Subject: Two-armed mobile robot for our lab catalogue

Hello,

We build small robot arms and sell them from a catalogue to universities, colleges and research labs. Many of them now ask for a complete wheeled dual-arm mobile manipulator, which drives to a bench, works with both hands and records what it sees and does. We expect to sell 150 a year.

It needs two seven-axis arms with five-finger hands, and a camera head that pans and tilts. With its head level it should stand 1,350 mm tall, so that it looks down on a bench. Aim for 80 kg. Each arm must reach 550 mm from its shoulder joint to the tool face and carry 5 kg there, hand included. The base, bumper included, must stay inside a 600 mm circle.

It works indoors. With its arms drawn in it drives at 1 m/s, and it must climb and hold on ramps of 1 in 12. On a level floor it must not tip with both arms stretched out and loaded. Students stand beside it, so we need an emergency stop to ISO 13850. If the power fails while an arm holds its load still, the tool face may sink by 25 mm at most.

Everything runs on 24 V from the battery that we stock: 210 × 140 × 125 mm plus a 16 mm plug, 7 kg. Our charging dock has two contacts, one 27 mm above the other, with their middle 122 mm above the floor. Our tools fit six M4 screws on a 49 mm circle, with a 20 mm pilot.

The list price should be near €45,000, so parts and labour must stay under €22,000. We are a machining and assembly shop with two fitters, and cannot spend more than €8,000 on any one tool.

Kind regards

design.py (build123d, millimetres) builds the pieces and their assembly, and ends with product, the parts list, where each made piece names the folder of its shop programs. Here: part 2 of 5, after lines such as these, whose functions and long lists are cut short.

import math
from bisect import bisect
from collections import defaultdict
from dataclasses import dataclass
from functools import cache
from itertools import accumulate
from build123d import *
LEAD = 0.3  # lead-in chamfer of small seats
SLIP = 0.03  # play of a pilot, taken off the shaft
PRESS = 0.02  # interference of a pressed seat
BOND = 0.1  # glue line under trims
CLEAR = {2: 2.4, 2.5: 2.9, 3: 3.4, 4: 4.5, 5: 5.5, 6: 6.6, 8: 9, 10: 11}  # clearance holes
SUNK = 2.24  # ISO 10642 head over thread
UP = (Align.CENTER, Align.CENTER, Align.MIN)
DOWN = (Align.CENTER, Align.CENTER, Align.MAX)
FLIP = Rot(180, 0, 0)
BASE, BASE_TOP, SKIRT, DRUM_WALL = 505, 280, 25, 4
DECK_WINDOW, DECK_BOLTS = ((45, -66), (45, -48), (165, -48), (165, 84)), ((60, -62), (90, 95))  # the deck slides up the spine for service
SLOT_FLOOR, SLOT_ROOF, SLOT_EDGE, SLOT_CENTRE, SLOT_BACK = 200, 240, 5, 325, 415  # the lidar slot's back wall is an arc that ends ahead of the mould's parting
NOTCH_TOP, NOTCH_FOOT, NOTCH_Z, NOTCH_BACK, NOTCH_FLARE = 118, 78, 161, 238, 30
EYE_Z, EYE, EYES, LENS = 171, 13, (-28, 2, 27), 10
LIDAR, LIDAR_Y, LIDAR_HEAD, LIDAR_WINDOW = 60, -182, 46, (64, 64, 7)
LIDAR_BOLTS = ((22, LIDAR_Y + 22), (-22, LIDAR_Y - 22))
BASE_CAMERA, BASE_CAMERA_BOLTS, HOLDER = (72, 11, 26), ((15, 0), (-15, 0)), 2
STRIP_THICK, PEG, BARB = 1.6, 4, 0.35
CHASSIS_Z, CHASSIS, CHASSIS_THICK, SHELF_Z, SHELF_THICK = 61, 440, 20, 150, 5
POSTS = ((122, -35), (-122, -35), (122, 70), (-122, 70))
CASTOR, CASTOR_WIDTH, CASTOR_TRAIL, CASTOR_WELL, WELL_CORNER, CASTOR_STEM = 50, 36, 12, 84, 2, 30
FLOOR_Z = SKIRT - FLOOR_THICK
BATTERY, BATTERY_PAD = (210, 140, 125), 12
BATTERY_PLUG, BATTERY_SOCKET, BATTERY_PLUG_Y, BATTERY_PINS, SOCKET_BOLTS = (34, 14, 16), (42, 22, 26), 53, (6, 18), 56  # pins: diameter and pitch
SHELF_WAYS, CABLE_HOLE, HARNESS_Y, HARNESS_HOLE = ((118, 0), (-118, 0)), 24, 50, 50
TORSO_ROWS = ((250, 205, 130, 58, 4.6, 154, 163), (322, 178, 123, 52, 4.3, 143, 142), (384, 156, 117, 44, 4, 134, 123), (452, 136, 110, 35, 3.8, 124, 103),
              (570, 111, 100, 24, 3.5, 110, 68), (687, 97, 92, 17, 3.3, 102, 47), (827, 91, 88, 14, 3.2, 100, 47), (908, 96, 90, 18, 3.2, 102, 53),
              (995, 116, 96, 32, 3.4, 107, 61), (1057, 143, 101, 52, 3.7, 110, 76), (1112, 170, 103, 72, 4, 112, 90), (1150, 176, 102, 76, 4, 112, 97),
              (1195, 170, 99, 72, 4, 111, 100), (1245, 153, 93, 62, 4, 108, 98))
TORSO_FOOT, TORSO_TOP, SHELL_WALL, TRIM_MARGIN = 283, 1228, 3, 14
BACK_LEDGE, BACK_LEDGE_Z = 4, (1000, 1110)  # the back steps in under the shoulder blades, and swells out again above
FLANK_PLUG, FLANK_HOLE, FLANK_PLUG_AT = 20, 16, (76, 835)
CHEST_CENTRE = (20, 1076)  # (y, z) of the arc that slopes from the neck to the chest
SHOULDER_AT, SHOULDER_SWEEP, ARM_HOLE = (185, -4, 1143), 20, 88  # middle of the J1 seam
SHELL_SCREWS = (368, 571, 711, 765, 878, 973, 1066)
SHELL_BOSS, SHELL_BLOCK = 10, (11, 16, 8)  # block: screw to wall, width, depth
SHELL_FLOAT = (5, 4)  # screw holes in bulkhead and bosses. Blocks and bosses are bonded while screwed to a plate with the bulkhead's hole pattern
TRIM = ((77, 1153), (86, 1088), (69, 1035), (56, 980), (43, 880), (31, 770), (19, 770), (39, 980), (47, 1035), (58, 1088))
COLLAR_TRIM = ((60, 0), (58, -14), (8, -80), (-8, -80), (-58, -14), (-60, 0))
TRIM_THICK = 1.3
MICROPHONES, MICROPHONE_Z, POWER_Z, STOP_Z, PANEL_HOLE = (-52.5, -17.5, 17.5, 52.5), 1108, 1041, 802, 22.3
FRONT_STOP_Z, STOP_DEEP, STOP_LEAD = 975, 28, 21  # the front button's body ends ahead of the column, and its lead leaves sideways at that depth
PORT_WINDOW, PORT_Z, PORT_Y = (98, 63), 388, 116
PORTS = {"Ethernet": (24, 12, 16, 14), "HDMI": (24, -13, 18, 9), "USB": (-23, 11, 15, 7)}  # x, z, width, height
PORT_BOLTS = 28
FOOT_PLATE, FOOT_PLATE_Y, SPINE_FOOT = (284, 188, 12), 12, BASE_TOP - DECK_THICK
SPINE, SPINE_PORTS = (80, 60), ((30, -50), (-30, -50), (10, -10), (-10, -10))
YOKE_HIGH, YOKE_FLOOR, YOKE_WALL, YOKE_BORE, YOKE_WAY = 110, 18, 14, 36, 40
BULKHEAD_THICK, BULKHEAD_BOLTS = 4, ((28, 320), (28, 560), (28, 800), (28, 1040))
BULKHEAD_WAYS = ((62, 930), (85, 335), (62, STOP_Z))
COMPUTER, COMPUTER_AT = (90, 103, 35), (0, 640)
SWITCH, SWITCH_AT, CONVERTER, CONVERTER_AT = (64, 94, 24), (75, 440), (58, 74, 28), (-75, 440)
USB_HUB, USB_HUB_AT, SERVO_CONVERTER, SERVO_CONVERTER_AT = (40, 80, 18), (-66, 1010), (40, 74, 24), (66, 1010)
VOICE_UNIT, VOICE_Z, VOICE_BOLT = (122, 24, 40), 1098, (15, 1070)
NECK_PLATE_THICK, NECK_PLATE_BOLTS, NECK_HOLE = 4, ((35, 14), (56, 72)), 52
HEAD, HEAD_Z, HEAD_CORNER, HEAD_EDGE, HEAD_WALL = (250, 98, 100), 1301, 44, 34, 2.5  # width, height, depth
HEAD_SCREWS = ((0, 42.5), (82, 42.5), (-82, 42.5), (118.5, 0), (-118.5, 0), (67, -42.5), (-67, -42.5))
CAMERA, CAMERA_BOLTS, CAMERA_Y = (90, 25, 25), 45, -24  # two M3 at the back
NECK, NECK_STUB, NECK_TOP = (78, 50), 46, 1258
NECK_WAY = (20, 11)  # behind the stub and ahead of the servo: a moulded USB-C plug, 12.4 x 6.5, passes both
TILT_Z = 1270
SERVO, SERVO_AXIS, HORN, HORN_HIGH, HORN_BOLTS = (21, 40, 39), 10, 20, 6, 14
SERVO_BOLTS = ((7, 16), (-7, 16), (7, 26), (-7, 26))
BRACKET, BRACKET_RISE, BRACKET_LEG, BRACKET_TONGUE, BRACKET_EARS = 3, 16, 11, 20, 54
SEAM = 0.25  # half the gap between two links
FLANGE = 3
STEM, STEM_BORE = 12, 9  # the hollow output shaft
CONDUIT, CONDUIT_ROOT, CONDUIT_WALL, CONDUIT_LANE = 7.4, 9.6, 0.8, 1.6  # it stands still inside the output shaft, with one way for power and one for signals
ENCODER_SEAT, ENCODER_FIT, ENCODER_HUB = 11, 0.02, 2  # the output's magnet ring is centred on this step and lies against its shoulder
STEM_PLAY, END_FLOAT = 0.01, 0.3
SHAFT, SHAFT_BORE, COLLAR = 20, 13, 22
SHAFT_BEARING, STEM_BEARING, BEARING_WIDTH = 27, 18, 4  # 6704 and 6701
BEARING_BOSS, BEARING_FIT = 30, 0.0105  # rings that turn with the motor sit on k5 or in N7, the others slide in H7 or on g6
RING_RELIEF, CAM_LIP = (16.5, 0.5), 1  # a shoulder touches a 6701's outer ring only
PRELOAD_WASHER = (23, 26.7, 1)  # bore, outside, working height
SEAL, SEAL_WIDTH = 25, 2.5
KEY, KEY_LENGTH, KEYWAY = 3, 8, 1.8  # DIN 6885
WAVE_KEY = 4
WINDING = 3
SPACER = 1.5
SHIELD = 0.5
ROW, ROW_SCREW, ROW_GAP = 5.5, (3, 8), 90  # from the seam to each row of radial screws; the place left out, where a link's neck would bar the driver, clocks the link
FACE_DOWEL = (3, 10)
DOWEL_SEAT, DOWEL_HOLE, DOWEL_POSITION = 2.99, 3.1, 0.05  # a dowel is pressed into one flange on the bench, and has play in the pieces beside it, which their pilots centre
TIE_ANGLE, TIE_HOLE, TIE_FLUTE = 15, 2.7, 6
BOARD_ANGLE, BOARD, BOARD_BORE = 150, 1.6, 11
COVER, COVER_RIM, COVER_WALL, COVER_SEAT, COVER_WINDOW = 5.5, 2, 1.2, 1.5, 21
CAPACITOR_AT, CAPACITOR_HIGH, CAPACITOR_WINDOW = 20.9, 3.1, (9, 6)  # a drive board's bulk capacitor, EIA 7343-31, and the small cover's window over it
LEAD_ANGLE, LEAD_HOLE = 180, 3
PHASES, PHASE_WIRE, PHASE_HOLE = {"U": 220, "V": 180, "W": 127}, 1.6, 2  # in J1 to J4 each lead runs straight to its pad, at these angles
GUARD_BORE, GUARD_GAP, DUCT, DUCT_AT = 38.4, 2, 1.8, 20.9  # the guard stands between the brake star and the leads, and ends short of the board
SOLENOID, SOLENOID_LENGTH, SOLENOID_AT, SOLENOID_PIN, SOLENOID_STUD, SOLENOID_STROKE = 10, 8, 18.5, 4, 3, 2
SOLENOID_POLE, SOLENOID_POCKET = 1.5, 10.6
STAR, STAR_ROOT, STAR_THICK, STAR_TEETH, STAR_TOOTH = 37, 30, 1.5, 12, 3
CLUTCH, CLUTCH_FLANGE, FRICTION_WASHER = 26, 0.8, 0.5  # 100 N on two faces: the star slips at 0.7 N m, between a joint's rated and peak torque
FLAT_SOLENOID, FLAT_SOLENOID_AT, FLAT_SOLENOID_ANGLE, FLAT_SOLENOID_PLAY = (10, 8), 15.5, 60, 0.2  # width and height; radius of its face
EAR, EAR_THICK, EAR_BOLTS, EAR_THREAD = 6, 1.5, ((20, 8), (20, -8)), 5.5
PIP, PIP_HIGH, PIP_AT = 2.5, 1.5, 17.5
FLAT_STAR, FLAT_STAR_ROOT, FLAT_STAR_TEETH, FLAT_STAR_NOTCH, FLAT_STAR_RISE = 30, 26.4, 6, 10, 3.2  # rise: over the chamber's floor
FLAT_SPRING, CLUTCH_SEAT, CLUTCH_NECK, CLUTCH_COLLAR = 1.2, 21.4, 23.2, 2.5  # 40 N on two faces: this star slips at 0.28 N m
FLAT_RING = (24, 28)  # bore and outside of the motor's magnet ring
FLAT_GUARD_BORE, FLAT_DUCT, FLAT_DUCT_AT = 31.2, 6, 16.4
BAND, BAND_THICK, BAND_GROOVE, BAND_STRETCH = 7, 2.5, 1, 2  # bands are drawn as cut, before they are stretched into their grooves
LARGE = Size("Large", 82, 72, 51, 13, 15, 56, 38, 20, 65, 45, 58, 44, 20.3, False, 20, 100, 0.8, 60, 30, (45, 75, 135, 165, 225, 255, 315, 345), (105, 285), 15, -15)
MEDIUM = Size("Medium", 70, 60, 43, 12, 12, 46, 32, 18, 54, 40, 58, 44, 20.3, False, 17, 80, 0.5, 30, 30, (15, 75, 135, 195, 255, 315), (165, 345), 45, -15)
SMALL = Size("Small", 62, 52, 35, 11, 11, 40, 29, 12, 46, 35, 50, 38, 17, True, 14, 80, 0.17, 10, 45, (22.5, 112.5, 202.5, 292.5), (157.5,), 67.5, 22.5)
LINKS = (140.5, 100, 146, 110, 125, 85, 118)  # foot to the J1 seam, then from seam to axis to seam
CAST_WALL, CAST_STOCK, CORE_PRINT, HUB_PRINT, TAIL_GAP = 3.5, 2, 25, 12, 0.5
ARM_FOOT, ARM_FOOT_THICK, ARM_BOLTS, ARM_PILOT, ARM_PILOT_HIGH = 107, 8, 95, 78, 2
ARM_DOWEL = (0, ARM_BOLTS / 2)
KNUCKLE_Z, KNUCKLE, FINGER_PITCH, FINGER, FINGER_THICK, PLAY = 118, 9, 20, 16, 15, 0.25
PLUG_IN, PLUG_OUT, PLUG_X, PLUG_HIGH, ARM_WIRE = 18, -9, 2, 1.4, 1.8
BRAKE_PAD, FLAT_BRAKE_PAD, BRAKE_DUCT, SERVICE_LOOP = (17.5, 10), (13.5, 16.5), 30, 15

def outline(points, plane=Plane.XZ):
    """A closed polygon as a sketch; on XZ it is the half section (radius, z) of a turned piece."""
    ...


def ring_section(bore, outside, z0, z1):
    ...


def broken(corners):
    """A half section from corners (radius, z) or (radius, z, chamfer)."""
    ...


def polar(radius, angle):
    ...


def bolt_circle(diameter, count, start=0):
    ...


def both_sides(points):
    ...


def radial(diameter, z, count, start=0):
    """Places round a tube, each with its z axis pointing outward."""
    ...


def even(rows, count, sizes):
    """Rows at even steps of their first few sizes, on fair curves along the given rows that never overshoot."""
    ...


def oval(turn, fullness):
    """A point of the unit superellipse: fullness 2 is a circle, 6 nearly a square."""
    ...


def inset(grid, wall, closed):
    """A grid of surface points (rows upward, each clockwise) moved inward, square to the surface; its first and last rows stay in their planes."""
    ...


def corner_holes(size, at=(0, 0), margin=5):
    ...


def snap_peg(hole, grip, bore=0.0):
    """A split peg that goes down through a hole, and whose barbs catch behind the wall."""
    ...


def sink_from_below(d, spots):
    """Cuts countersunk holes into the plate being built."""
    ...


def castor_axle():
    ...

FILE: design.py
def make_castor_hood():
    with BuildPart() as hood:
        with Locations(castor_axle()):
            Cylinder(CASTOR / 2 - 3, 14.6)
        with Locations((0, 0, -3.05)):
            Cylinder(7.2, 30, align=DOWN)
        with Locations(castor_axle()):
            Hole(4.04)
        revolve(outline([(0, 0), (4.04, 0), (4.04, -21.9), (5.1, -21.9), (5.1, -25.1), (0, -25.1)]), Axis.Z, mode=Mode.SUBTRACT)
    return hood.part


def make_castor_wheels():
    r, half = CASTOR / 2, CASTOR_WIDTH / 2
    with BuildPart() as wheels:
        revolve(outline(broken([(0, -half), (r, -half, 2), (r, -7.5, 1), (4, -7.5), (4, 7.5), (r, 7.5, 1), (r, half, 2), (0, half)]), Plane.YZ), Axis.Z)
    return wheels.part


def make_battery():
    with BuildPart() as battery:
        with BuildSketch():
            RectangleRounded(*BATTERY[:2], 6)
        extrude(amount=BATTERY[2])
        with Locations((0, BATTERY_PLUG_Y, BATTERY[2])):
            Box(*BATTERY_PLUG, align=UP)
        chamfer(battery.edges().group_by(Axis.Z)[-1], 2)
        with Locations((0, BATTERY_PLUG_Y, BATTERY[2] + BATTERY_PLUG[2])):
            with GridLocations(BATTERY_PINS[1], 1, 2, 1):
                Hole(BATTERY_PINS[0] / 2, 12)
    return battery.part


def socket_mouth():
    return FLOOR_Z + BATTERY[2] + 2


def make_battery_socket():
    """Its ears lie on the shelf at z = 0; the pack plugs itself in as it rises in its well."""
    mouth, deep = socket_mouth() - SHELF_Z - SHELF_THICK, BATTERY_PLUG[2] - 1
    with BuildPart() as socket:
        with BuildSketch(Plane.XY.offset(mouth)):
            RectangleRounded(*BATTERY_SOCKET[:2], 3)
        extrude(amount=BATTERY_SOCKET[2])
        with BuildSketch():
            SlotCenterToCenter(SOCKET_BOLTS, 10)
            with GridLocations(SOCKET_BOLTS, 1, 2, 1):
                Circle(CLEAR[3] / 2, mode=Mode.SUBTRACT)
        extrude(amount=3)
        with Locations((0, 0, mouth + deep)):
            Box(BATTERY_PLUG[0] + 1, BATTERY_PLUG[1] + 1, deep, align=DOWN, mode=Mode.SUBTRACT)
            with GridLocations(BATTERY_PINS[1], 1, 2, 1):
                Cylinder(BATTERY_PINS[0] / 2, 10, align=DOWN)
    return socket.part


def make_battery_pad():
    with BuildPart() as pad:
        with BuildSketch():
            RectangleRounded(120, 70, 8)
        extrude(amount=BATTERY_PAD)
    return pad.part


def foot_threads(spots, z=0):
    return [(3, Pos(*p, z) * FLIP, 7) for p in spots]


def make_cased_unit(size, fins=0):
    """A bought electronic unit, standing on its two tapped holes."""
    with BuildPart() as unit:
        with BuildSketch():
            RectangleRounded(*size[:2], 3)
        extrude(amount=size[2])
        if fins:
            with Locations((0, 0, size[2])):
                with GridLocations((size[0] - 10) / fins, 1, fins, 1):
                    Box(4, size[1], 10, mode=Mode.SUBTRACT)
        tap(foot_threads(corner_holes(size)[:2]))
    return unit.part


def make_lidar():
    shoulder = SLOT_FLOOR + 8 - SHELF_Z - SHELF_THICK
    with BuildPart() as lidar:
        with BuildSketch():
            with Locations((0, LIDAR_Y)):
                RectangleRounded(LIDAR, LIDAR, 5)
        extrude(amount=shoulder)
        with Locations((0, LIDAR_Y, shoulder)):
            Cone(LIDAR_HEAD / 2 + 3, LIDAR_HEAD / 2, 28, align=UP)
        tap(foot_threads(LIDAR_BOLTS))
    return lidar.part


def base_camera_place():
    """The middle of the camera's foot; its lenses lie half way up."""
    return Pos(0, DRUM_WALL + HOLDER + BASE_CAMERA[1] / 2 - NOTCH_BACK, EYE_Z - BASE_CAMERA[2] / 2)


def lens_places():
    return [Pos(x, -BASE_CAMERA[1] / 2, BASE_CAMERA[2] / 2) * Rot(90, 0, 0) for x in EYES]


def make_base_camera():
    with BuildPart() as camera:
        Box(*BASE_CAMERA, align=UP)
        with Locations(*lens_places()):
            Cylinder(LENS / 2, HOLDER + DRUM_WALL + 1, align=UP)
        tap(foot_threads(BASE_CAMERA_BOLTS))
    return camera.part


def make_camera_holder():
    """Its three sleeves snap into the drum from inside, and the lenses look out of their mouths."""
    (wide, deep, high), r, face = BASE_CAMERA, EYE / 2, HOLDER + DRUM_WALL + 0.1
    sleeve = turned([(0, 0), (r, 0), (r, face), (r + BARB, face), (r - BARB, face + 1.2), (0, face + 1.2)])
    with BuildPart() as holder:
        Box(wide, deep, HOLDER, align=DOWN)
        with Locations((0, -deep / 2, -HOLDER)):
            Box(wide, HOLDER, high + HOLDER, align=(Align.CENTER, Align.MAX, Align.MIN))
        add([place * sleeve for place in lens_places()])
        with Locations(*lens_places()):
            Hole(LENS / 2 + PLAY, 2 * face)
        with Locations(*BASE_CAMERA_BOLTS):
            Hole(CLEAR[3] / 2, HOLDER)
    return holder.part


# ---------------------------------------------------------------- torso


def spaced(line, count):
    """Points at even distances along a polyline."""
    run = [0, *accumulate((b - a).length for a, b in zip(line, line[1:]))]
    spots = [(min(bisect(run, s := run[-1] * k / (count - 1)), len(line) - 1) - 1, s) for k in range(count)]
    return [line[i] + (line[i + 1] - line[i]) * ((s - run[i]) / (run[i + 1] - run[i])) for i, s in spots]


def torso_row(row, side):
    """Points across the front (-1) or the back (1) at one height, from the trim margin on one side to the other."""
    z, half, depth, narrowing, fullness, back, crease = row
    line = [Vector(half + 0.07 * TRIM_MARGIN, -side * TRIM_MARGIN, z)]
    if side < 0:
        for u, v in (oval(turn, fullness) for turn in range(91)):
            line.append(Vector((half - 0.07 * depth * v - narrowing * 1.2 * v ** 3 / (0.2 + v * v)) * u, -depth * v, z))
        points = spaced(line, 15)
    else:
        low, high = BACK_LEDGE_Z
        back -= BACK_LEDGE * math.cos(math.pi / 2 * (z - low) / (high - low)) ** 2 if low < z < high else 0
        poles = [Vector(half, 0, z), Vector(half - 0.04 * back, 0.57 * back, z), Vector(half - 9, 0.75 * back, z), Vector(crease, back - 3, z)]
        line += [sum((p * (math.comb(3, k) * (t / 40) ** k * (1 - t / 40) ** (3 - k)) for k, p in enumerate(poles)), Vector()) for t in range(41)]
        points = spaced(line, 11) + [Vector(crease * k / 4, back - 3 * (k / 4) ** 2, z) for k in (3, 2, 1, 0)]
    return (points + [Vector(-p.X, p.Y, z) for p in points[-2::-1]])[::-side]


@cache
def torso_loft(side, wall):
    sections = []
    for row in inset([torso_row(row, side) for row in even(TORSO_ROWS, 40, 1)], wall, False):
        runs = [row] if side < 0 else [row[:11], row[10:19], row[18:]]
        sections.append(Wire([*(Edge.make_spline(run, parameters=list(range(len(run)))) for run in runs), Edge.make_line(row[-1], row[0])]))
    return Solid.make_loft(sections)


def torso_roof(side, wall):
    """All that lies under the shoulders' top."""
    with BuildPart() as roof:
        if side < 0:
            y, z = CHEST_CENTRE
            arc = [(y + u, z + v) for u, v in (polar(math.hypot(y, TORSO_TOP - z) - wall, a) for a in (90, 120, 150))]
            with BuildSketch(Plane.YZ):
                with BuildLine():
                    ThreePointArc(*arc)
                    Polyline(arc[-1], (-BASE, z), (-BASE, 0), (y, 0), arc[0])
                make_face()
            extrude(amount=BASE / 2, both=True)
        else:
            for y, crown, drop in ((-20, 2, -4), (180, -18, 36)):
                with BuildSketch(Plane.XZ.offset(-y)):
                    with BuildLine():
                        top = TORSO_TOP + crown - wall
                        Bezier((220, top - 2 * drop), (0, top + 2 * drop), (-220, top - 2 * drop))
                        Polyline((-220, top - 2 * drop), (-220, 0), (220, 0), (220, top - 2 * drop))
                    make_face()
            loft(ruled=True)
    return roof.part


@cache
def torso_body(side, wall=0.0):
    with BuildPart() as body:
        add(torso_loft(side, wall))
        add(torso_roof(side, wall), mode=Mode.INTERSECT)
        if side > 0 and not wall:
            fillet([edge for edge in body.faces().sort_by(Axis.Z)[-1].edges() if edge.center().Y > 0], SHELL_WALL)
    return body.part


@cache
def on_torso(side, x, z, wall=0.0):
    """The point of the front or back at x and z, and the outward direction there."""
    return max(torso_loft(side, wall).find_intersection_points(Axis((x, 0, z), (0, side, 0))), key=lambda hit: hit[0].Y * side)


def arm_place(side):
    """An arm's foot: z runs out along J1, and y looks forward."""
    x, y, z = SHOULDER_AT
    return Pos(side * x, y, z) * Rot(0, 0, -side * SHOULDER_SWEEP) * Rot(0, side * 90, 0) * Rot(0, 0, 180) * Pos(0, 0, -LINKS[0])


@cache
def shell_block_place(z, side=1):
    """A screw block on the front shell's rim: its x points at the wall, its z to the rear."""
    point, normal = max(torso_loft(-1, SHELL_WALL).find_intersection_points(Axis((0, -SHELL_BLOCK[2] / 2, z), (1, 0, 0))), key=lambda hit: hit[0].X)
    way = Vector(side * normal.X, 0, normal.Z).normalized()
    return Plane(Vector(side * point.X, 0, z) - way * (SHELL_BLOCK[0] + BOND), way, (0, 1, 0)).location


def shell_screw_spots():
    return [(p.X, p.Z) for p in (shell_block_place(z, side).position for z in SHELL_SCREWS for side in (1, -1))]


def shell_holes(side):
    """Diameter, x and z of the holes that are drilled along the pull."""
    if side < 0:
        return [(PANEL_HOLE, 0, POWER_Z), (PANEL_HOLE, 0, FRONT_STOP_Z)] + [(5, x, MICROPHONE_Z) for x in MICROPHONES]
    return [(PANEL_HOLE, 0, STOP_Z)] + [(SHELL_BOSS, *spot) for spot in shell_screw_spots()]


def flank_plug_places():
    return [Plane(point + normal * BOND, z_dir=normal).location for point, normal in (on_torso(1, *spot) for spot in both_sides([FLANK_PLUG_AT]))]


def make_flank_plug():
    with BuildPart() as plug:
        revolve(outline(broken([(0, 0), (FLANK_PLUG / 2, 0), (FLANK_PLUG / 2, 1, 0.6), (0, 1)])), Axis.Z)
        add(snap_peg(FLANK_HOLE, SHELL_WALL + 1, FLANK_HOLE - 2))
    return plug.part


def make_torso_shell(side):
    with BuildPart() as shell:
        add(torso_body(side))
        with Locations((0, side * (SEAM + BASE / 2), TORSO_FOOT)):
            Box(BASE, BASE, TORSO_TOP, align=UP, mode=Mode.INTERSECT)
        add(torso_body(side, SHELL_WALL), mode=Mode.SUBTRACT)
        with Locations(*[arm_place(arm) * Pos(0, 0, LINKS[0]) for arm in (1, -1)]):
            Hole(ARM_HOLE / 2, 50)
        with Locations((0, 0, TORSO_TOP)):
            Hole(NECK_HOLE / 2, 20)
        with BuildSketch(Plane.XZ):
            for d, x, z in shell_holes(side):
                with Locations((x, z)):
                    Circle(d / 2)
            if side > 0:
                with Locations((0, PORT_Z)):
                    RectangleRounded(*PORT_WINDOW, 3.5)
        extrude(amount=-side * BASE, mode=Mode.SUBTRACT)
        if side > 0:
            with Locations(*flank_plug_places()):
                Hole(FLANK_HOLE / 2, 2 * SHELL_WALL)
    return shell.part


def make_shell_block():
    reach, wide, deep = SHELL_BLOCK
    with BuildPart() as block:
        extrude(outline([(-6, 0), (reach + 0.3, 0), (reach - 0.4, -deep), (-6, -deep)]), wide / 2, both=True)
        Hole(2.2 / 2)
    return block.part


def shell_boss_place(z, side):
    """A boss in the rear shell: its x points the way in which the back falls away."""
    at = shell_block_place(z, side).position
    _, normal = on_torso(1, at.X, at.Z)
    return Plane((at.X, BULKHEAD_THICK, at.Z), (normal.X, 0, normal.Z), (0, 1, 0)).location


def make_shell_boss(z):
    at = shell_block_place(z).position
    point, normal = on_torso(1, at.X, at.Z)
    with BuildPart() as boss:
        Cylinder((SHELL_BOSS - BOND) / 2, 2 * point.Y, align=UP)
        split(bisect_by=Plane((0, 0, point.Y - BULKHEAD_THICK - 0.2), z_dir=(math.hypot(normal.X, normal.Z), 0, normal.Y)), keep=Keep.BOTTOM)
        with Locations((0, 0, 2.5)):
            Cylinder(3.6, 2 * point.Y, align=UP, mode=Mode.SUBTRACT)
        Hole(SHELL_FLOAT[1] / 2, 3)
    return boss.part


def trim_outline(side):
    points = [(side * x, z) for x, z in TRIM]
    with BuildSketch(Plane.XZ.offset(40)) as sketch:
        with BuildLine():
            Polyline(points[-1], *points[:2])
            ThreePointArc(*points[1:4])
            ThreePointArc(*points[3:6])
            Polyline(*points[5:8])
            ThreePointArc(*points[7:])
        make_face()
    return sketch.sketch


def make_chest_trim(side):
    with BuildPart() as trim:
        extrude(trim_outline(side), 80, dir=(0, -1, 0))
        add(torso_loft(-1, -TRIM_THICK), mode=Mode.INTERSECT)
        add(torso_loft(-1, -BOND), mode=Mode.SUBTRACT)
    return trim.part


def make_collar():
    with BuildPart() as collar:
        extrude(outline(COLLAR_TRIM, Plane.XY.offset(TORSO_TOP + 10)), 70, dir=(0, 0, -1))
        add(torso_roof(-1, -TRIM_THICK), mode=Mode.INTERSECT)
        add(torso_roof(-1, -BOND), mode=Mode.SUBTRACT)
        Hole(NECK_HOLE / 2 - 1, TORSO_TOP + 10)
    return collar.part


def port_place(x=0, z=0):
    """On the port panel's face, looking to the rear."""
    return Plane((x, PORT_Y, PORT_Z + z), (-1, 0, 0), (0, 1, 0)).location


def port_spots():
    x, _, *usb = PORTS["USB"]
    return [(kind, *spot) for kind, spot in PORTS.items()] + [("USB", x, PORTS["HDMI"][1], *usb)]


def make_port_panel():
    wide, high = PORT_WINDOW
    with BuildPart() as panel:
        with BuildSketch(Plane.XY.offset(-2)):
            RectangleRounded(wide - 2 * BOND, high - 2 * BOND, 3.5)
        extrude(amount=40)
        add(port_place().inverse() * torso_loft(1, 0.0), mode=Mode.INTERSECT)
        with BuildSketch():
            RectangleRounded(wide - 3.4, high - 3.4, 2)
        extrude(amount=40, mode=Mode.SUBTRACT)
        for _, x, z, w, h in port_spots():
            with Locations((-x, z)):
                Box(w + 0.5, h + 0.5, 6, mode=Mode.SUBTRACT)
                with GridLocations(PORT_BOLTS, 1, 2, 1):
                    Hole(CLEAR[3] / 2, 3)
    return panel.part


def port_threads():
    return [(3, Pos(side * PORT_BOLTS / 2, 0, -2), 6) for side in (1, -1)]


def make_port(kind):
    _, _, wide, high = PORTS[kind]
    with BuildPart() as port:
        with BuildSketch(Plane.XY.offset(-2)):
            SlotCenterToCenter(PORT_BOLTS, 8)
        extrude(amount=-6)
        Box(wide, high, 26, align=DOWN)
        Box(wide - 2.6, high - 2, 9, align=DOWN, mode=Mode.SUBTRACT)
        with BuildSketch():
            if kind == "Ethernet":  # the cheeks of the latch
                with Locations(*both_sides([(wide / 2 - 3, 2 - high / 2)])):
                    Rectangle(4, 3)
            else:  # the tongue
                with Locations((0, 1)):
                    Rectangle(wide - 5, 1.8)
        extrude(amount=-9)
        tap(port_threads())
    return port.part


def make_stop_body():
    with BuildPart() as body:
        revolve(outline([(0, -STOP_DEEP), (10, -STOP_DEEP), (10, -14), (11, -14), (11, 0), (14.5, 0), (13, 6), (6.05, 6), (6.05, 4), (7.1, 4), (7.1, -3), (0, -3)]), Axis.Z)
    return body.part


def make_stop_head():
    with BuildPart() as head:
        revolve(outline(broken([(0, 1), (7, 1), (7, 4), (6, 4), (6, 10.5), (15, 10.5), (15, 18, 2), (6, 20), (0, 20)])), Axis.Z)
    return head.part


def make_panel_nut():
    with BuildPart() as nut:
        with BuildSketch():
            RegularPolygon(14.5, 8)
            Circle(11, mode=Mode.SUBTRACT)
        extrude(amount=-5)
    return nut.part


def make_power_button_body():
    """For a 22 mm panel hole; its ring is the status light."""
    with BuildPart() as body:
        revolve(outline(broken([(0, -30), (10, -30), (10, -16), (11, -16), (11, 0), (12.5, 0), (12.5, 2.2, 0.8), (9.7, 2.2), (9.7, 2), (8.6, 2), (8.6, -3.4), (0, -3.4)])), Axis.Z)
    return body.part


def make_power_button_cap():
    with BuildPart() as cap:
        revolve(outline(broken([(0, -0.3), (8.5, -0.3), (8.5, 2.5, 0.3), (0, 2.5)])), Axis.Z)
    return cap.part


def make_voice_unit():
    x, z = VOICE_BOLT
    with BuildPart() as unit:
        with Locations((0, -SPINE[1], VOICE_Z)):
            Box(*VOICE_UNIT, align=(Align.CENTER, Align.MAX, Align.CENTER))
        with Locations((0, -SPINE[1], z + 2)):
            Box(2 * x + 14, 2, 18, align=(Align.CENTER, Align.MAX, Align.CENTER))
        with Locations(Plane.XZ.offset(SPINE[1])):
            with Locations(*both_sides([VOICE_BOLT])):
                Hole(CLEAR[4] / 2, 3)
            with Locations(*[(mic, MICROPHONE_Z, VOICE_UNIT[1]) for mic in MICROPHONES]):
                Cylinder(4, 3, align=UP)
    return unit.part


def make_foot_plate():
    with BuildPart() as plate:
        with BuildSketch():
            with Locations((0, FOOT_PLATE_Y)):
                RectangleRounded(*FOOT_PLATE[:2], 30)
            with Locations((0, SLOT_CENTRE)):  # the drum lifts past it
                Circle(SLOT_BACK - DRUM_WALL - 5, mode=Mode.INTERSECT)
            for d, spots in ((CLEAR[10], POSTS), (6, both_sides(DECK_BOLTS)), (HARNESS_HOLE, [(0, HARNESS_Y)])):
                with Locations(*spots):
                    Circle(d / 2, mode=Mode.SUBTRACT)
        extrude(amount=FOOT_PLATE[2])
        sink_from_below(8, SPINE_PORTS)
    return plate.part


def yoke_z():
    return SHOULDER_AT[2] - YOKE_HIGH / 2


def spine_section():
    """The outside and the hollow of the extruded column."""
    x, y = SPINE[0] / 2, SPINE[1]
    half = [(18, -19), (18, -7), (x - 3.5, -7), (x - 3.5, 19 - y), (21, 19 - y), (21, 5 - y)]
    return broken([(x, 0, 2), (-x, 0, 2), (-x, -y, 2), (x, -y, 2)]), broken([(*p, 2) for p in half + [(-u, v) for u, v in half[::-1]]])


def spine_threads():
    return ([(8, place, 30) for p in SPINE_PORTS for place in (Pos(*p, yoke_z()), Pos(*p, SPINE_FOOT) * FLIP)] + [(5, Pos(x, 0, z) * Rot(-90, 0, 0), 10) for x, z in both_sides(BULKHEAD_BOLTS)]
            + [(4, Pos(x, -SPINE[1], z) * Rot(90, 0, 0), 8) for x, z in both_sides([VOICE_BOLT])])


def spine_reliefs():
    """Room for the tips of the main computer's screws."""
    return [(CLEAR[5], on_bulkhead(*p, 0), 9) for p in ear_holes(COMPUTER, COMPUTER_AT)]


def make_spine():
    outside, hollow = spine_section()
    with BuildPart() as spine:
        with BuildSketch(Plane.XY.offset(SPINE_FOOT)):
            add(outline(outside, Plane.XY))
            add(outline(hollow, Plane.XY), mode=Mode.SUBTRACT)
            with Locations(*SPINE_PORTS):
                Circle(6.8 / 2, mode=Mode.SUBTRACT)
        extrude(amount=yoke_z() - SPINE_FOOT)
        tap(spine_threads() + spine_reliefs())
    return spine.part


def on_pad(along, out=0):
    """A point of the left pad, seen from above: so far forward along it, and so far out of it."""
    return tuple((arm_place(1) * Pos(0, along, out)).position)[:2]


def mirrored(half):
    return half + [(-x, y) for x, y in half[::-1]]


def yoke_outline():
    half = YOKE_HIGH / 2
    return outline(mirrored([(SPINE[0] / 2, -SPINE[1]), (SPINE[0] / 2, -40), on_pad(half + 10), on_pad(-half)]), Plane.XY)


def yoke_pocket():
    half = YOKE_HIGH / 2
    with BuildSketch() as pocket:
        add(outline(mirrored([(70, -SPINE[1] - 15), (70, on_pad(half)[1]), on_pad(half, 1), on_pad(half, -YOKE_WALL), on_pad(14 - half, -YOKE_WALL)]), Plane.XY))
        fillet(pocket.vertices().group_by(Axis.Y)[-1], 11)
    return pocket.sketch


def yoke_threads():
    return ([(5, arm_place(side) * Pos(*p), YOKE_WALL - 4) for side in (1, -1) for p in bolt_circle(ARM_BOLTS, 6)]
            + [(4, Pos(*p, yoke_z() + YOKE_HIGH), 11) for p in both_sides(NECK_PLATE_BOLTS)])


def make_yoke():
    with BuildPart() as yoke:
        with BuildSketch(Plane.XY.offset(yoke_z())) as plan:
            add(yoke_outline())
            fillet(plan.vertices().group_by(Axis.Y)[2], 11)
        extrude(amount=YOKE_HIGH)
        with BuildSketch(Plane.XY.offset(yoke_z() + YOKE_FLOOR)):
            add(yoke_pocket())
        extrude(amount=YOKE_HIGH, mode=Mode.SUBTRACT)
        with Locations((0, 0, yoke_z())):
            with Locations(*SPINE_PORTS):
                Hole(CLEAR[8] / 2, YOKE_FLOOR)
            with Locations((0, HARNESS_Y)):
                Hole(YOKE_WAY / 2, YOKE_FLOOR)
        with Locations(arm_place(1), arm_place(-1)):
            Hole(ARM_PILOT / 2, ARM_PILOT_HIGH + 0.5)
            Hole(YOKE_BORE / 2, YOKE_WALL + 1)
            with Locations(ARM_DOWEL):
                Hole(4 / 2, 8)
        tap(yoke_threads())
    return yoke.part


def on_bulkhead(x, z, y=BULKHEAD_THICK):
    return Plane((x, y, z), (-1, 0, 0), (0, 1, 0)).location


def bulkhead_units():
    return (COMPUTER, COMPUTER_AT), (SWITCH, SWITCH_AT), (CONVERTER, CONVERTER_AT), (USB_HUB, USB_HUB_AT), (SERVO_CONVERTER, SERVO_CONVERTER_AT)


def ear_holes(size, at=(0, 0)):
    return [(at[0], at[1] + side * (size[1] / 2 + 6)) for side in (1, -1)]

def make_eared_unit(size, fins=0):
    """A bought electronic unit with two mounting ears."""
    with BuildPart() as unit:
        with BuildSketch():
            RectangleRounded(*size[:2], 3)
        extrude(amount=size[2])
        Box(20, size[1] + 24, 2, align=UP)
        if fins:
            with Locations((0, 0, size[2])):
                with GridLocations((size[0] - 10) / fins, 1, fins, 1):
                    Box(4, size[1], 10, mode=Mode.SUBTRACT)
        with Locations(*ear_holes(size)):
            Hole(CLEAR[4] / 2, 3)
    return unit.part


def make_bulkhead():
    """Flat, as seen from behind: it carries both shells and the electronics."""
    spots = shell_screw_spots()[::2]
    edge = [(spots[0][0] + 12, BASE_TOP + 20), (spots[0][0] + 7, spots[0][1] + 5), (124, 460)] + [(x + 7, z) for x, z in spots[1:]] + [(spots[-1][0] + 7, yoke_z() - 6)]
    with BuildPart() as bulkhead:
        with BuildSketch():
            add(outline(mirrored(edge), Plane.XY))
            ears = [(-x, z) for unit in bulkhead_units() for x, z in ear_holes(*unit)]
            for d, holes in ((SHELL_FLOAT[0], shell_screw_spots()), (CLEAR[5], both_sides(BULKHEAD_BOLTS)), (4, ears), (CABLE_HOLE, both_sides(BULKHEAD_WAYS))):
                with Locations(*holes):
                    Circle(d / 2, mode=Mode.SUBTRACT)
        extrude(amount=BULKHEAD_THICK)
    return bulkhead.part


def make_neck_plate():
    (x0, _), (x1, y1) = NECK_PLATE_BOLTS
    with BuildPart() as plate:
        with BuildSketch() as plan:
            add(outline(mirrored([(x0 - 7, -20), (x1 + 9, y1 + 8)]), Plane.XY))
            fillet(plan.vertices(), 5)
            for d, spots in ((CLEAR[4], both_sides(NECK_PLATE_BOLTS)), (HORN + 2, [(0, 0)]), (CLEAR[2.5], SERVO_BOLTS), (22, [(0, HARNESS_Y + 10)])):
                with Locations(*spots):
                    Circle(d / 2, mode=Mode.SUBTRACT)
        extrude(amount=NECK_PLATE_THICK)
    return plate.part


# ---------------------------------------------------------------- neck and head


def servo_threads():
    """In the case's top, and in its side."""
    return ([(2.5, Pos(*p, SERVO[2] / 2), 6) for p in SERVO_BOLTS] + [(2.5, Pos(SERVO[0] / 2, 22, z) * Rot(0, 90, 0), 6) for z in (8, -8)])


def make_servo_case():
    with BuildPart() as case:
        with BuildSketch():
            with Locations((0, SERVO[1] / 2 - SERVO_AXIS)):
                RectangleRounded(*SERVO[:2], 2)
            Circle(3.03, mode=Mode.SUBTRACT)
        extrude(amount=SERVO[2] / 2, both=True)
        tap(servo_threads())
    return case.part


def horn_threads():
    return [(3, turn * Pos(*p, SERVO[2] / 2 + HORN_HIGH), 5.6) for turn in (Rot(), FLIP) for p in bolt_circle(HORN_BOLTS, 4, 45)]


def make_servo_horns():
    """The output horn and, at the other end, the idler."""
    case, face = SERVO[2] / 2 + 0.1, SERVO[2] / 2 + HORN_HIGH
    with BuildPart() as horns:
        revolve(outline([(0, -face), (HORN / 2, -face), (HORN / 2, -case), (3, -case), (3, case), (HORN / 2, case), (HORN / 2, face), (0, face)]), Axis.Z)
        tap(horn_threads())
    return horns.part


def neck_foot():
    return yoke_z() + YOKE_HIGH + HORN_HIGH


def tilt_servo_place():
    return Plane((0, 0, TILT_Z), (0, 1, 0), (-1, 0, 0)).location


def neck_screw_places():
    return [tilt_servo_place() * at * Pos(0, 0, 3) for _, at, _ in servo_threads()[4:]]


def make_neck():
    foot, collar, seat = neck_foot(), TORSO_TOP + 3, TILT_Z + SERVO_AXIS - SERVO[1]
    with BuildPart() as neck:
        revolve(outline([(0, foot), (HORN / 2 + 1, foot), (HORN / 2 + 3, foot + 2), (NECK_STUB / 2, foot + 2), (NECK_STUB / 2, collar), (0, collar)]), Axis.Z)
        with BuildSketch(Plane.XY.offset(collar)):
            RectangleRounded(*NECK, 20)
            with GridLocations(26, NECK[1], 2, 2):  # flutes
                Circle(2.5, mode=Mode.SUBTRACT)
        extrude(amount=NECK_TOP - collar)
        revolve(outline([(0, foot + 4), (NECK_STUB / 2 - 3, foot + 4), (NECK_STUB / 2 - 3, seat - 3), (0, seat - 3)]), Axis.Z, mode=Mode.SUBTRACT)
        with BuildSketch(Plane.XY.offset(seat)):  # the tilt servo's pocket
            with Locations((0, -0.15)):
                Rectangle(SERVO[2] + 0.5, SERVO[0] + 0.3)
            with GridLocations(58, 1, 2, 1):
                SlotOverall(26, 12, rotation=90)
        extrude(amount=NECK_TOP - seat, mode=Mode.SUBTRACT)
        with BuildSketch(Plane.XY.offset(seat - 3)):  # for the driver, and for the camera's lead with its plug
            with Locations((0, HORN / 2)):
                RectangleRounded(NECK_WAY[0], HORN + NECK_WAY[1], 1.5, align=(Align.CENTER, Align.MAX))
        extrude(amount=NECK_TOP - collar, mode=Mode.SUBTRACT)
        with Locations((0, 0, foot)):
            with PolarLocations(HORN_BOLTS / 2, 4, 45):
                Hole(CLEAR[3] / 2, 5)
        with Locations(Pos(0, NECK_STUB / 2, foot + 4 + NECK_WAY[1] / 2) * Rot(90, 0, 0)):
            Box(*NECK_WAY, 14, mode=Mode.SUBTRACT)
        with Locations(*neck_screw_places()):
            Hole(CLEAR[2.5] / 2, 4)
            Cylinder(2.6, NECK[1], align=UP, mode=Mode.SUBTRACT)
    return neck.part


def bracket_ears():
    with BuildSketch() as ears:
        RectangleRounded(2 * BRACKET_EARS + 12, 16, 3)
        with Locations(*both_sides([(CAMERA_BOLTS / 2, 0), (BRACKET_EARS, 0)])):
            Circle(CLEAR[3] / 2, mode=Mode.SUBTRACT)
    return ears.sketch


def make_tilt_bracket():
    """Round the tilt axis: two legs on the horns, a web over the servo, and an upright for camera and face."""
    t, inside, under, eye = BRACKET, SERVO[2] / 2 + HORN_HIGH, BRACKET_RISE, HEAD_Z - TILT_Z
    with BuildPart() as bracket:
        with BuildSketch(Plane.XZ) as channel:
            add(outline(mirrored([(inside, under), (inside, 0), (inside + t, 0), (inside + t, under + t)]), Plane.XY))
            fillet(channel.vertices().group_by(Axis.Y)[1], t)
            fillet(channel.vertices().group_by(Axis.Y)[-1], 2 * t)
        extrude(amount=BRACKET_LEG, both=True)
        with Locations(*[Pos(side * (inside + t / 2), 0) * Rot(0, 90, 0) for side in (1, -1)]):
            Cylinder(BRACKET_LEG, t)
            with PolarLocations(HORN_BOLTS / 2, 4, 45):
                Hole(CLEAR[3] / 2, t)
        with BuildSketch(Plane.YZ) as angle:
            add(outline([(0, under), (0, under + t), (CAMERA_Y + t, under + t), (CAMERA_Y + t, eye), (CAMERA_Y, eye), (CAMERA_Y, under)], Plane.XY))
            fillet(angle.vertices().sort_by_distance((CAMERA_Y + t, under + t))[0], t)
            fillet(angle.vertices().sort_by_distance((CAMERA_Y, under))[0], 2 * t)
        extrude(amount=BRACKET_TONGUE, both=True)
        with BuildSketch(Plane.XZ.offset(-CAMERA_Y - t)):
            with Locations((0, eye)):
                add(bracket_ears())
        extrude(amount=t)
    return bracket.part


def in_head(x, z, y=0):
    """A place in the head, looking to the rear."""
    return Pos(x, y, HEAD_Z + z) * Rot(-90, 0, 0)


def camera_threads():
    return [(3, Pos(side * CAMERA_BOLTS / 2, 0), 5) for side in (1, -1)]


def make_head_camera():
    with BuildPart() as camera:
        with BuildSketch():
            SlotOverall(*CAMERA[:2])
        extrude(amount=-CAMERA[2])
        for x, d in ((-32, 9), (-10, 11), (18, 9), (33, 7)):
            with Locations((x, 0, -CAMERA[2])):
                Hole(d / 2, 0.8)
        tap(camera_threads())
    return camera.part


def head_body(wall=0):
    wide, high, deep = HEAD
    with BuildPart() as body:
        with BuildSketch(Plane(in_head(0, 0, wall - deep / 2))):
            RectangleRounded(wide - 2 * wall, high - 2 * wall, HEAD_CORNER - wall)
        extrude(amount=deep - 2 * wall)
        fillet(body.edges().filter_by(Plane.XZ), HEAD_EDGE - wall)
    return body.part


def make_head_shell(side):
    screws = [in_head(*p) for p in HEAD_SCREWS]
    ears = [in_head(x, 0, CAMERA_Y) for x in (BRACKET_EARS, -BRACKET_EARS)]
    with BuildPart() as room:
        add(head_body(HEAD_WALL))
        with Locations(*screws):
            Hole(5, HEAD[2])
        if side < 0:
            with Locations(*ears):
                Cylinder(4, HEAD[2], align=DOWN, mode=Mode.SUBTRACT)
    with BuildPart() as shell:
        add(head_body())
        add(room.part, mode=Mode.SUBTRACT)
        split(bisect_by=Plane.XZ, keep=Keep.TOP if side < 0 else Keep.BOTTOM)
        with BuildSketch(Plane.XY.offset(TILT_Z)):  # the neck's opening
            with Locations((0, -3)):
                RectangleRounded(NECK[0] + 5, NECK[1] + 24, 18)
        extrude(amount=-HEAD[1], mode=Mode.SUBTRACT)
        if side < 0:
            with BuildSketch(Plane(in_head(0, 0))):
                SlotOverall(CAMERA[0] + 1, CAMERA[1] + 1)
            extrude(amount=-HEAD[2], mode=Mode.SUBTRACT)
            with Locations(*screws, *ears):
                Hole(2.2 / 2, 10)
        else:
            with Locations(*screws):
                Hole(3.2 / 2, 3)
                with Locations((0, 0, 2.5)):
                    Cylinder(3.1, HEAD[2], align=UP, mode=Mode.SUBTRACT)
    return shell.part


# ---------------------------------------------------------------- joint module: made pieces


def output_shaft_section(s):
    """The stem slides into its two bearings by hand."""
    r, seat, collar = (STEM - STEM_PLAY) / 2, s.face - FLANGE, s.nose + END_FLOAT
    step, shoulder = (ENCODER_SEAT - ENCODER_FIT) / 2, ENCODER_HUB - s.stem_end
    return broken([(0, s.face), (s.rim / 2, s.face, LEAD), (s.rim / 2, seat), ((s.gear - SLIP) / 2, seat), ((s.gear - SLIP) / 2, seat - 1, LEAD),
                   (STEM / 2 + 0.8, seat - 1), (STEM / 2 + 0.8, collar), (r, collar), (r, shoulder), (step, shoulder), (step, -s.stem_end, LEAD), (0, -s.stem_end)])


def face_screw_spots(s):
    return [polar(s.bolts / 2, angle) for angle in s.face_screws]


def face_dowel_spots(s):
    return [polar(s.bolts / 2, angle) for angle in s.face_dowels]


def make_output_shaft(s):
    with BuildPart() as shaft:
        revolve(outline(output_shaft_section(s)), Axis.Z)
        with Locations(Pos(0, 0, s.face), Pos(0, 0, -s.stem_end) * FLIP):
            CounterSinkHole(STEM_BORE / 2, STEM_BORE / 2 + LEAD, counter_sink_angle=90)
        with Locations((0, 0, s.face)):
            with Locations(*face_dowel_spots(s)):
                Hole(DOWEL_SEAT / 2)
            with Locations(*face_screw_spots(s)):
                Hole(CLEAR[3] / 2)
            with PolarLocations(s.bolts / 2, 2, s.flange_angle):
                CounterSinkHole(CLEAR[2] / 2, SUNK * 2 / 2, counter_sink_angle=90)
    return shaft.part


def motor_shaft_section(s):
    """Ahead of the front bearing's seat it is eased, for the seal and the bonded wave generator."""
    r, eased, seat, collar = (SHAFT + BEARING_FIT) / 2, (SHAFT - SLIP) / 2, (STEM_BEARING - BEARING_FIT) / 2, s.front_bearing + BEARING_WIDTH
    relief, nose, tail = RING_RELIEF[0] / 2, s.nose - BEARING_WIDTH, BEARING_WIDTH - s.tail
    return broken([(SHAFT_BORE / 2, nose - RING_RELIEF[1]), (relief, nose - RING_RELIEF[1]), (relief, nose), (seat, nose), (seat, s.nose, LEAD), (eased, s.nose, LEAD),
                   (eased, 1 - s.front_bearing), (r, -s.front_bearing), (r, -collar), (COLLAR / 2, -collar), (COLLAR / 2, -s.stack_start), (r, -s.stack_start),
                   (r, tail + 1), (eased, tail), (eased, -s.tail, LEAD), (seat, -s.tail, LEAD), (seat, tail), (relief, tail), (relief, tail + RING_RELIEF[1]),
                   (SHAFT_BORE / 2, tail + RING_RELIEF[1])])


def key_stations(s):
    return WAVE_KEY, s.stack_start + s.stack / 2


def make_motor_shaft(s):
    with BuildPart() as shaft:
        revolve(outline(motor_shaft_section(s)), Axis.Z)
        with BuildSketch(Plane.YZ.offset(SHAFT / 2 - KEYWAY)):
            with Locations(*[(0, -depth) for depth in key_stations(s)]):
                SlotOverall(KEY_LENGTH, KEY - PRESS, rotation=90)  # P9
        extrude(amount=KEY, mode=Mode.SUBTRACT)
    return shaft.part


def motor_housing_section(s):
    pilot, wall, seat, lip = (s.gear - SLIP) / 2, s.stator / 2 + 1.5, (SHAFT_BEARING + BEARING_FIT) / 2, SEAL / 2 - 0.7
    top, boss, washer = 1.2 - s.reducer, -s.front_bearing - BEARING_WIDTH, PRELOAD_WASHER[2] - s.front_bearing
    return broken([(lip, top - SEAL_WIDTH), (SEAL / 2, top - SEAL_WIDTH), (SEAL / 2, top, LEAD), (pilot, top, LEAD), (pilot, -s.reducer), (s.rim / 2, -s.reducer),
                   (s.rim / 2, -s.reducer - FLANGE, LEAD), (wall, -s.reducer - FLANGE), (wall, -s.housing_end), (s.stator / 2 + 0.02, -s.housing_end, LEAD),
                   (s.stator / 2 + 0.02, -s.stack_start), (s.stator / 2 - 1, -s.stack_start), (s.stator / 2 - 1, boss), (seat, boss, LEAD), (seat, washer), (lip, washer)])


def make_motor_housing(s):
    with BuildPart() as housing:
        revolve(outline(motor_housing_section(s)), Axis.Z)
        revolve(ring_section(BEARING_BOSS, s.stator - 2, -s.stack_start, WINDING + 1 - s.stack_start), Axis.Z, mode=Mode.SUBTRACT)  # room for the end winding
        with PolarLocations(s.tie_circle / 2, 4, TIE_ANGLE):
            Hole(TIE_HOLE / 2, s.board)
    return housing.part


def rear_housing_section(s):
    pilot, seat, top, lip = (s.stator - SLIP) / 2, (SHAFT_BEARING + BEARING_FIT) / 2, -s.stack_end - SPACER, SEAL / 2 - 0.5
    return broken([(lip, top - BEARING_WIDTH), (seat, top - BEARING_WIDTH), (seat, top, LEAD), (BEARING_BOSS / 2, top, LEAD), (BEARING_BOSS / 2, -s.plate), (pilot, -s.plate, LEAD),
                   (pilot, -s.housing_end), (s.rim / 2, -s.housing_end), (s.rim / 2, -s.tie_seat), (s.cup / 2, -s.tie_seat), (s.cup / 2, -s.board, LEAD),
                   (s.chamber / 2, -s.board, LEAD), (s.chamber / 2, -s.floor), (lip, -s.floor)])


def is_fluted(s):
    return s.tie_circle < s.cup


def lead_holes(s):
    """Diameter and places of the holes by which the motor's leads pass the rear housing."""
    return (LEAD_HOLE, [polar(s.leads, LEAD_ANGLE)]) if s.flat_brake else (PHASE_HOLE, [polar(DUCT_AT, angle) for angle in PHASES.values()])


def flat_brake_place(depth):
    """On the joint's axis, with x toward the flat brake's solenoid."""
    return Pos(0, 0, -depth) * Rot(0, 0, FLAT_SOLENOID_ANGLE)


def flat_solenoid_levels(s):
    """Depths of its pin, of the seat of its ears, and of their outer face."""
    top = s.floor + FLAT_SOLENOID_PLAY + FLAT_SOLENOID[1]
    return top - FLAT_SOLENOID[1] / 2, top - EAR_THICK, top


def flat_solenoid_slots(s):
    """Width and depth of the two slots across the chamber's wall: for its ears, and for its frame."""
    return (math.dist(*EAR_BOLTS) + EAR + 2 * FLAT_SOLENOID_PLAY, flat_solenoid_levels(s)[1]), (FLAT_SOLENOID[0] + 2 * FLAT_SOLENOID_PLAY, s.floor)


def ear_screw_places(depth):
    return [flat_brake_place(depth) * Pos(*p) * FLIP for p in EAR_BOLTS]


def make_rear_housing(s):
    lead_hole, lead_spots = lead_holes(s)
    with BuildPart() as housing:
        revolve(outline(rear_housing_section(s)), Axis.Z)
        if is_fluted(s):
            with BuildSketch(Plane.XY.offset(-s.tie_seat)):  # flutes for the tie screws' heads
                with PolarLocations(s.tie_circle / 2 + 0.5 + TIE_FLUTE / 2, 4, TIE_ANGLE):
                    SlotCenterToCenter(TIE_FLUTE, TIE_FLUTE)
            extrude(amount=-s.board, mode=Mode.SUBTRACT)
        with Locations((0, 0, -s.plate)):
            with PolarLocations(s.tie_circle / 2, 4, TIE_ANGLE):
                Hole(TIE_HOLE / 2, s.tie_seat - s.plate)
            with Locations(*lead_spots):
                Hole(lead_hole / 2, s.floor - s.plate)
        if s.flat_brake:
            for width, depth in flat_solenoid_slots(s):
                with Locations(flat_brake_place(depth)):
                    Box(s.cup, width, s.board, align=(Align.MIN, Align.CENTER, Align.MAX), mode=Mode.SUBTRACT)
            with Locations(flat_brake_place(s.floor) * Pos(PIP_AT, 0)):
                Hole((PIP + FLAT_SOLENOID_PLAY) / 2, s.floor - s.plate)
            tap([(2, place, EAR_THREAD) for place in ear_screw_places(flat_solenoid_levels(s)[1])])
        else:
            with Locations((SOLENOID_AT, 0, -s.floor)):  # pocket and M3 for the brake solenoid
                Cylinder(SOLENOID_POCKET / 2, s.board - s.floor, align=DOWN, mode=Mode.SUBTRACT)
                Hole(3 / 2, s.floor - s.plate)
        tap([(2, Pos(*p, -s.board) * FLIP, 5.5) for p in bolt_circle(s.board_circle, 2, BOARD_ANGLE)])
    return housing.part


def make_lead_guard():
    """Bonded in the brake chamber, on its floor at z = 0. Its ends flank the solenoid, and each lead lies in a duct between it and the wall."""
    with BuildPart() as guard:
        with BuildSketch():
            Circle(LARGE.chamber / 2 - BOND)
            Circle(GUARD_BORE / 2, mode=Mode.SUBTRACT)
            with Locations((SOLENOID_AT, 0)):
                Rectangle(SOLENOID_POCKET, SOLENOID_POCKET, mode=Mode.SUBTRACT)
            with Locations(*[Rot(0, 0, angle) * Pos(DUCT_AT + DUCT / 2, 0) for angle in (*PHASES.values(), BRAKE_DUCT)]):
                SlotCenterToCenter(DUCT, DUCT, mode=Mode.SUBTRACT)
        extrude(amount=LARGE.floor + GUARD_GAP - LARGE.board)
        with Locations((SOLENOID_AT, 0)):  # the solenoid's lead crosses to its duct, well short of the star
            Box(SOLENOID, BRAKE_PAD[1] + 2.5, SOLENOID_LENGTH / 2 + 1, align=(Align.CENTER, Align.MIN, Align.MAX), mode=Mode.SUBTRACT)
    return guard.part


def make_flat_lead_guard():
    """The same for a flat brake: it ends past the star, and the three winding ends share one duct."""
    with BuildPart() as guard:
        with BuildSketch():
            Circle(SMALL.chamber / 2 - BOND)
            Circle(FLAT_GUARD_BORE / 2, mode=Mode.SUBTRACT)
            with PolarLocations(FLAT_SOLENOID_AT, 1, FLAT_SOLENOID_ANGLE):
                Rectangle(SOLENOID_POCKET, SOLENOID_POCKET, mode=Mode.SUBTRACT)
            with PolarLocations(FLAT_DUCT_AT + FLAT_DUCT / 2, 1, LEAD_ANGLE):
                RectangleRounded(FLAT_DUCT, FLAT_DUCT, 0.5, mode=Mode.SUBTRACT)
        extrude(amount=SMALL.floor - SMALL.encoder)
    return guard.part


def spacer_section(length):
    return [(SHAFT / 2 + 0.03, length), (COLLAR / 2, length), (COLLAR / 2, 0), (SHAFT / 2 + 0.03, 0)]


def brake_spacer_length():
    return (MEDIUM.encoder - MEDIUM.rear_bearing) / 2


def brake_spacer_section():
    """Two are pressed on in a row; the star's clutch lies on the second, between their flanges."""
    bore, length = (SHAFT - PRESS) / 2, brake_spacer_length()
    return broken([(bore, length, LEAD), (COLLAR / 2, length), (COLLAR / 2, CLUTCH_FLANGE), (CLUTCH / 2, CLUTCH_FLANGE), (CLUTCH / 2, 0), (bore, 0)])


def make_brake_spacer():
    with BuildPart() as spacer:
        revolve(outline(brake_spacer_section()), Axis.Z)
    return spacer.part


def clutch_spring_height():
    return brake_spacer_length() - CLUTCH_FLANGE - STAR_THICK - 2 * FRICTION_WASHER


def flat_spring_seat():
    return SMALL.star - FRICTION_WASHER - FLAT_SPRING


def encoder_spacer_section():
    """Pressed on up to the rear bearing, with z = 0 at the shaft's end. The flat brake's clutch lies ahead of its flange, and the motor's magnet ring behind it."""
    s, bore, seat, pilot = SMALL, (SHAFT - PRESS) / 2, (CLUTCH_SEAT + PRESS) / 2, (FLAT_RING[0] - SLIP) / 2
    top, shoulder, end = (s.tail - depth for depth in (s.rear_bearing, flat_spring_seat(), s.stem_end))
    return broken([(bore, top), (seat, top, LEAD), (seat, shoulder), (COLLAR / 2, shoulder), (COLLAR / 2, CLUTCH_FLANGE), (CLUTCH / 2, CLUTCH_FLANGE), (CLUTCH / 2, end + ENCODER_HUB),
                   (pilot, end + ENCODER_HUB), (pilot, end, LEAD), (COLLAR / 2, end), (COLLAR / 2, 0), (bore, 0)])


def make_encoder_spacer():
    with BuildPart() as spacer:
        revolve(outline(encoder_spacer_section()), Axis.Z)
    return spacer.part


def clutch_collar_section():
    """Pressed onto the encoder spacer up to its shoulder, which sets the height of the clutch's spring."""
    bore, neck = CLUTCH_SEAT / 2, CLUTCH_NECK / 2
    return [(bore, CLUTCH_COLLAR), (neck, CLUTCH_COLLAR), (neck, CLUTCH_FLANGE), (CLUTCH / 2, CLUTCH_FLANGE), (CLUTCH / 2, 0), (bore, 0)]


def make_clutch_collar():
    with BuildPart() as collar:
        revolve(outline(clutch_collar_section()), Axis.Z)
    return collar.part


def make_spacer(length):
    with BuildPart() as spacer:
        revolve(outline(spacer_section(length)), Axis.Z)
    return spacer.part


def make_shield(s):
    with BuildPart() as shield:
        with BuildSketch():
            Circle(s.stator / 2 - 0.5)
            Circle(BEARING_BOSS / 2 + 0.5, mode=Mode.SUBTRACT)
            with PolarLocations(s.leads, 1, LEAD_ANGLE):
                Rectangle(SHAFT, LEAD_HOLE + 1, mode=Mode.SUBTRACT)  # the gap passes the leads and breaks eddy currents
            if not s.flat_brake:
                with Locations((SOLENOID_AT - 2, 0)):
                    Rectangle(8, 4, mode=Mode.SUBTRACT)  # room for the solenoid's stud
                with Locations(*[Rot(0, 0, PHASES[phase]) * Pos(DUCT_AT + SHAFT / 2, 0) for phase in "UW"]):
                    SlotCenterToCenter(SHAFT, LEAD_HOLE + 1, mode=Mode.SUBTRACT)
        extrude(amount=SHIELD)
    return shield.part


def make_brake_star():
    with BuildPart() as star:
        with BuildSketch():
            with PolarLocations(STAR_ROOT / 2, STAR_TEETH, 180 / STAR_TEETH):
                Rectangle(STAR - STAR_ROOT + 1, STAR_TOOTH)
            Circle(STAR / 2, mode=Mode.INTERSECT)
            Circle(STAR_ROOT / 2)
            Circle((COLLAR + PLAY) / 2, mode=Mode.SUBTRACT)
        extrude(amount=STAR_THICK)
    return star.part


def make_flat_brake_star():
    """Its notches have parallel sides, so that a tooth bears on the pin's flank and cannot push it back."""
    with BuildPart() as star:
        with BuildSketch() as plan:
            Circle(FLAT_STAR / 2)
            with PolarLocations(FLAT_STAR / 2, FLAT_STAR_TEETH, FLAT_SOLENOID_ANGLE):
                Rectangle(FLAT_STAR - COLLAR, FLAT_STAR_NOTCH, mode=Mode.SUBTRACT)
            Circle(FLAT_STAR_ROOT / 2)
            fillet(plan.vertices().sort_by_distance((0, 0))[:2 * FLAT_STAR_TEETH], 0.5)
            Circle((COLLAR + PLAY) / 2, mode=Mode.SUBTRACT)
        extrude(amount=STAR_THICK)
    return star.part


def make_drive_board(s):
    """Its parts look up; in the joint it lies turned over about x."""
    with BuildPart() as board:
        Cylinder(s.cup / 2, BOARD, align=UP)
        Hole(BOARD_BORE / 2)
        with PolarLocations(s.board_circle / 2, 2, -BOARD_ANGLE):
            Hole(2.2 / 2)
    return board.part


def make_joint_cover(s):
    """Its conduit reaches to the output's face, so that no lead touches the turning shaft or twists at its plug."""
    r, bevel = s.cup / 2, COVER - COVER_RIM
    with BuildPart() as cover:
        revolve(outline(broken([(0, COVER), (r, COVER, bevel), (r, 0), (r - COVER_WALL, 0), (r - COVER_WALL, COVER - COVER_WALL, bevel - 0.7), (0, COVER - COVER_WALL)])), Axis.Z)
        with BuildSketch():  # screw wells
            with PolarLocations(s.board_circle / 2 + 2, 2, -BOARD_ANGLE):
                SlotCenterToCenter(4, 6.6)
            Circle(r, mode=Mode.INTERSECT)
        extrude(amount=COVER_RIM)
        with BuildSketch(Plane.XY.offset(COVER_SEAT)):
            with PolarLocations(s.board_circle / 2 + 2, 2, -BOARD_ANGLE):
                SlotCenterToCenter(4, 4.6)
        extrude(amount=COVER, mode=Mode.SUBTRACT)
        with PolarLocations(s.board_circle / 2, 2, -BOARD_ANGLE):
            Hole(CLEAR[2] / 2)
        with BuildSketch():  # window over the incoming plug
            with Locations((PLUG_X, -r)):
                RectangleRounded(COVER_WINDOW, s.cup - 18, 3)
        extrude(amount=COVER, mode=Mode.SUBTRACT)
        if s is SMALL:
            with BuildSketch():  # window over the bulk capacitor, which is taller than the room under this cover's bevel
                with Locations((0, CAPACITOR_AT)):
                    RectangleRounded(*CAPACITOR_WINDOW, 1)
                Circle(r - COVER_WALL, mode=Mode.INTERSECT)
            extrude(amount=COVER, mode=Mode.SUBTRACT)
        for outside, depth in ((CONDUIT_ROOT, BOARD), (CONDUIT, BOARD + s.board + s.face)):
            with BuildSketch(Plane.XY.offset(COVER - COVER_WALL)):
                Circle(outside / 2)
                Circle(CONDUIT / 2 - CONDUIT_WALL, mode=Mode.SUBTRACT)
                Rectangle(CONDUIT_WALL, CONDUIT - CONDUIT_WALL)
            extrude(amount=COVER_WALL - COVER - depth)
        with Locations((0, 0, COVER - COVER_WALL)):  # the leads enter from the outgoing plug
            Box(BOARD_BORE, CONDUIT, COVER, align=(Align.CENTER, Align.MIN, Align.MAX), mode=Mode.SUBTRACT)
    return cover.part


def make_band(s):
    with BuildPart() as band:
        revolve(ring_section(s.groove - BAND_STRETCH, s.groove - BAND_STRETCH + 2 * BAND_THICK, -BAND / 2, BAND / 2), Axis.Z)
    return band.part


# ---------------------------------------------------------------- joint module: bought pieces


def race(s):
    """Radius and height of the crossed rollers, and half their diagonal."""
    return s.module / 2 - 4.5, -1.9, 1.3


def face_seal(s):
    return s.gear / 2 + 1.5


def row_places(s, side, diameter):
    """The radial screws on the output side (1) or the fixed side (-1) of a seam, where they cross that diameter."""
    return [radial(diameter, side * ROW, 1, angle)[0] for angle in range(0, 360, s.row_pitch) if angle != ROW_GAP]


def row_threads(s, side):
    return [(ROW_SCREW[0], at, 4.5) for at in row_places(s, side, s.module)]


def ring_gear_threads(s):
    top = s.face - FLANGE
    return (row_threads(s, 1) + [(3, Pos(*p, top), 6.5) for p in face_screw_spots(s)]
            + [(2, Pos(*p, top), 4.5) for p in bolt_circle(s.bolts, 2, s.flange_angle)])


def fixed_ring_threads(s):
    return row_threads(s, -1) + [(2.5, Pos(*p, -s.reducer) * FLIP, s.tie_screw - s.tie_seat + s.reducer + 1) for p in bolt_circle(s.tie_circle, 4, TIE_ANGLE)]


def tap(threads):
    """Cuts tapped holes, each (diameter, place of its mouth, depth), into the piece being built."""
    add([Solid.make_cylinder(d / 2, depth, Plane(at * FLIP)) for d, at, depth in threads], mode=Mode.SUBTRACT)


def make_ring_gear(s):
    (r, z, h), top = race(s), s.face - FLANGE
    with BuildPart() as gear:
        revolve(outline(broken([(s.gear / 2, top), (s.module / 2, top, LEAD), (s.module / 2, SEAM), (r - 0.2, SEAM), (r - 0.2, z + h - 0.2), (r - h, z), (r - 0.2, z - h + 0.2),
                                (r - 0.2, z - h - 0.1), (s.gear / 2, z - h - 0.1)])), Axis.Z)
        revolve(ring_section(2 * face_seal(s) - 1.4, 2 * face_seal(s) + 1.4, top - 0.8, top), Axis.Z, mode=Mode.SUBTRACT)
        tap(ring_gear_threads(s))
        tap([(DOWEL_HOLE, Pos(*p, top), FACE_DOWEL[1] - FLANGE - CAST_WALL + 0.5) for p in face_dowel_spots(s)])
    return gear.part


def make_fixed_ring(s):
    """Outer race with its crossed rollers."""
    r, z, h = race(s)
    with BuildPart() as ring:
        revolve(outline(broken([(r + 0.2, -SEAM), (s.module / 2, -SEAM), (s.module / 2, -s.reducer, 0.15), (s.gear / 2, -s.reducer), (s.gear / 2, z - h - 0.4), (r + 0.2, z - h - 0.4),
                                (r + 0.2, z - h + 0.2), (r, z - h + 0.02), (r - h + 0.02, z), (r, z + h - 0.02), (r + 0.2, z + h - 0.2)])), Axis.Z)
        revolve(ring_section(2 * face_seal(s) - 1.4, 2 * face_seal(s) + 1.4, -s.reducer, 0.8 - s.reducer), Axis.Z, mode=Mode.SUBTRACT)
        tap(fixed_ring_threads(s))
    return ring.part


def make_flexspline(s):
    r, foot = s.gear / 2, 1.5 - s.reducer
    with BuildPart() as spline:
        revolve(outline([(r - 0.6, s.cam), (r - 0.05, s.cam), (r - 0.05, foot + 2), (r, foot + 2), (r, foot), (r - 0.6, foot)]), Axis.Z)
    return spline.part


def make_wave_generator(s):
    """It slides over its key until its lip lies on the motor shaft's end."""
    bore, lip, r, foot = SHAFT / 2, RING_RELIEF[0] / 2, s.gear / 2 - 0.65, 2 - s.reducer
    with BuildPart() as cam:
        revolve(outline(broken([(bore, s.nose), (lip, s.nose), (lip, s.cam), (r, s.cam), (r, 0), (r - 3, 0), (r - 3, 3), (bore + 3, 3), (bore + 3, foot), (bore, foot, LEAD)])), Axis.Z)
        with Locations((bore, 0, s.nose)):
            Box(2 * (KEY - KEYWAY + 0.1), KEY, s.module, align=DOWN, mode=Mode.SUBTRACT)
    return cam.part
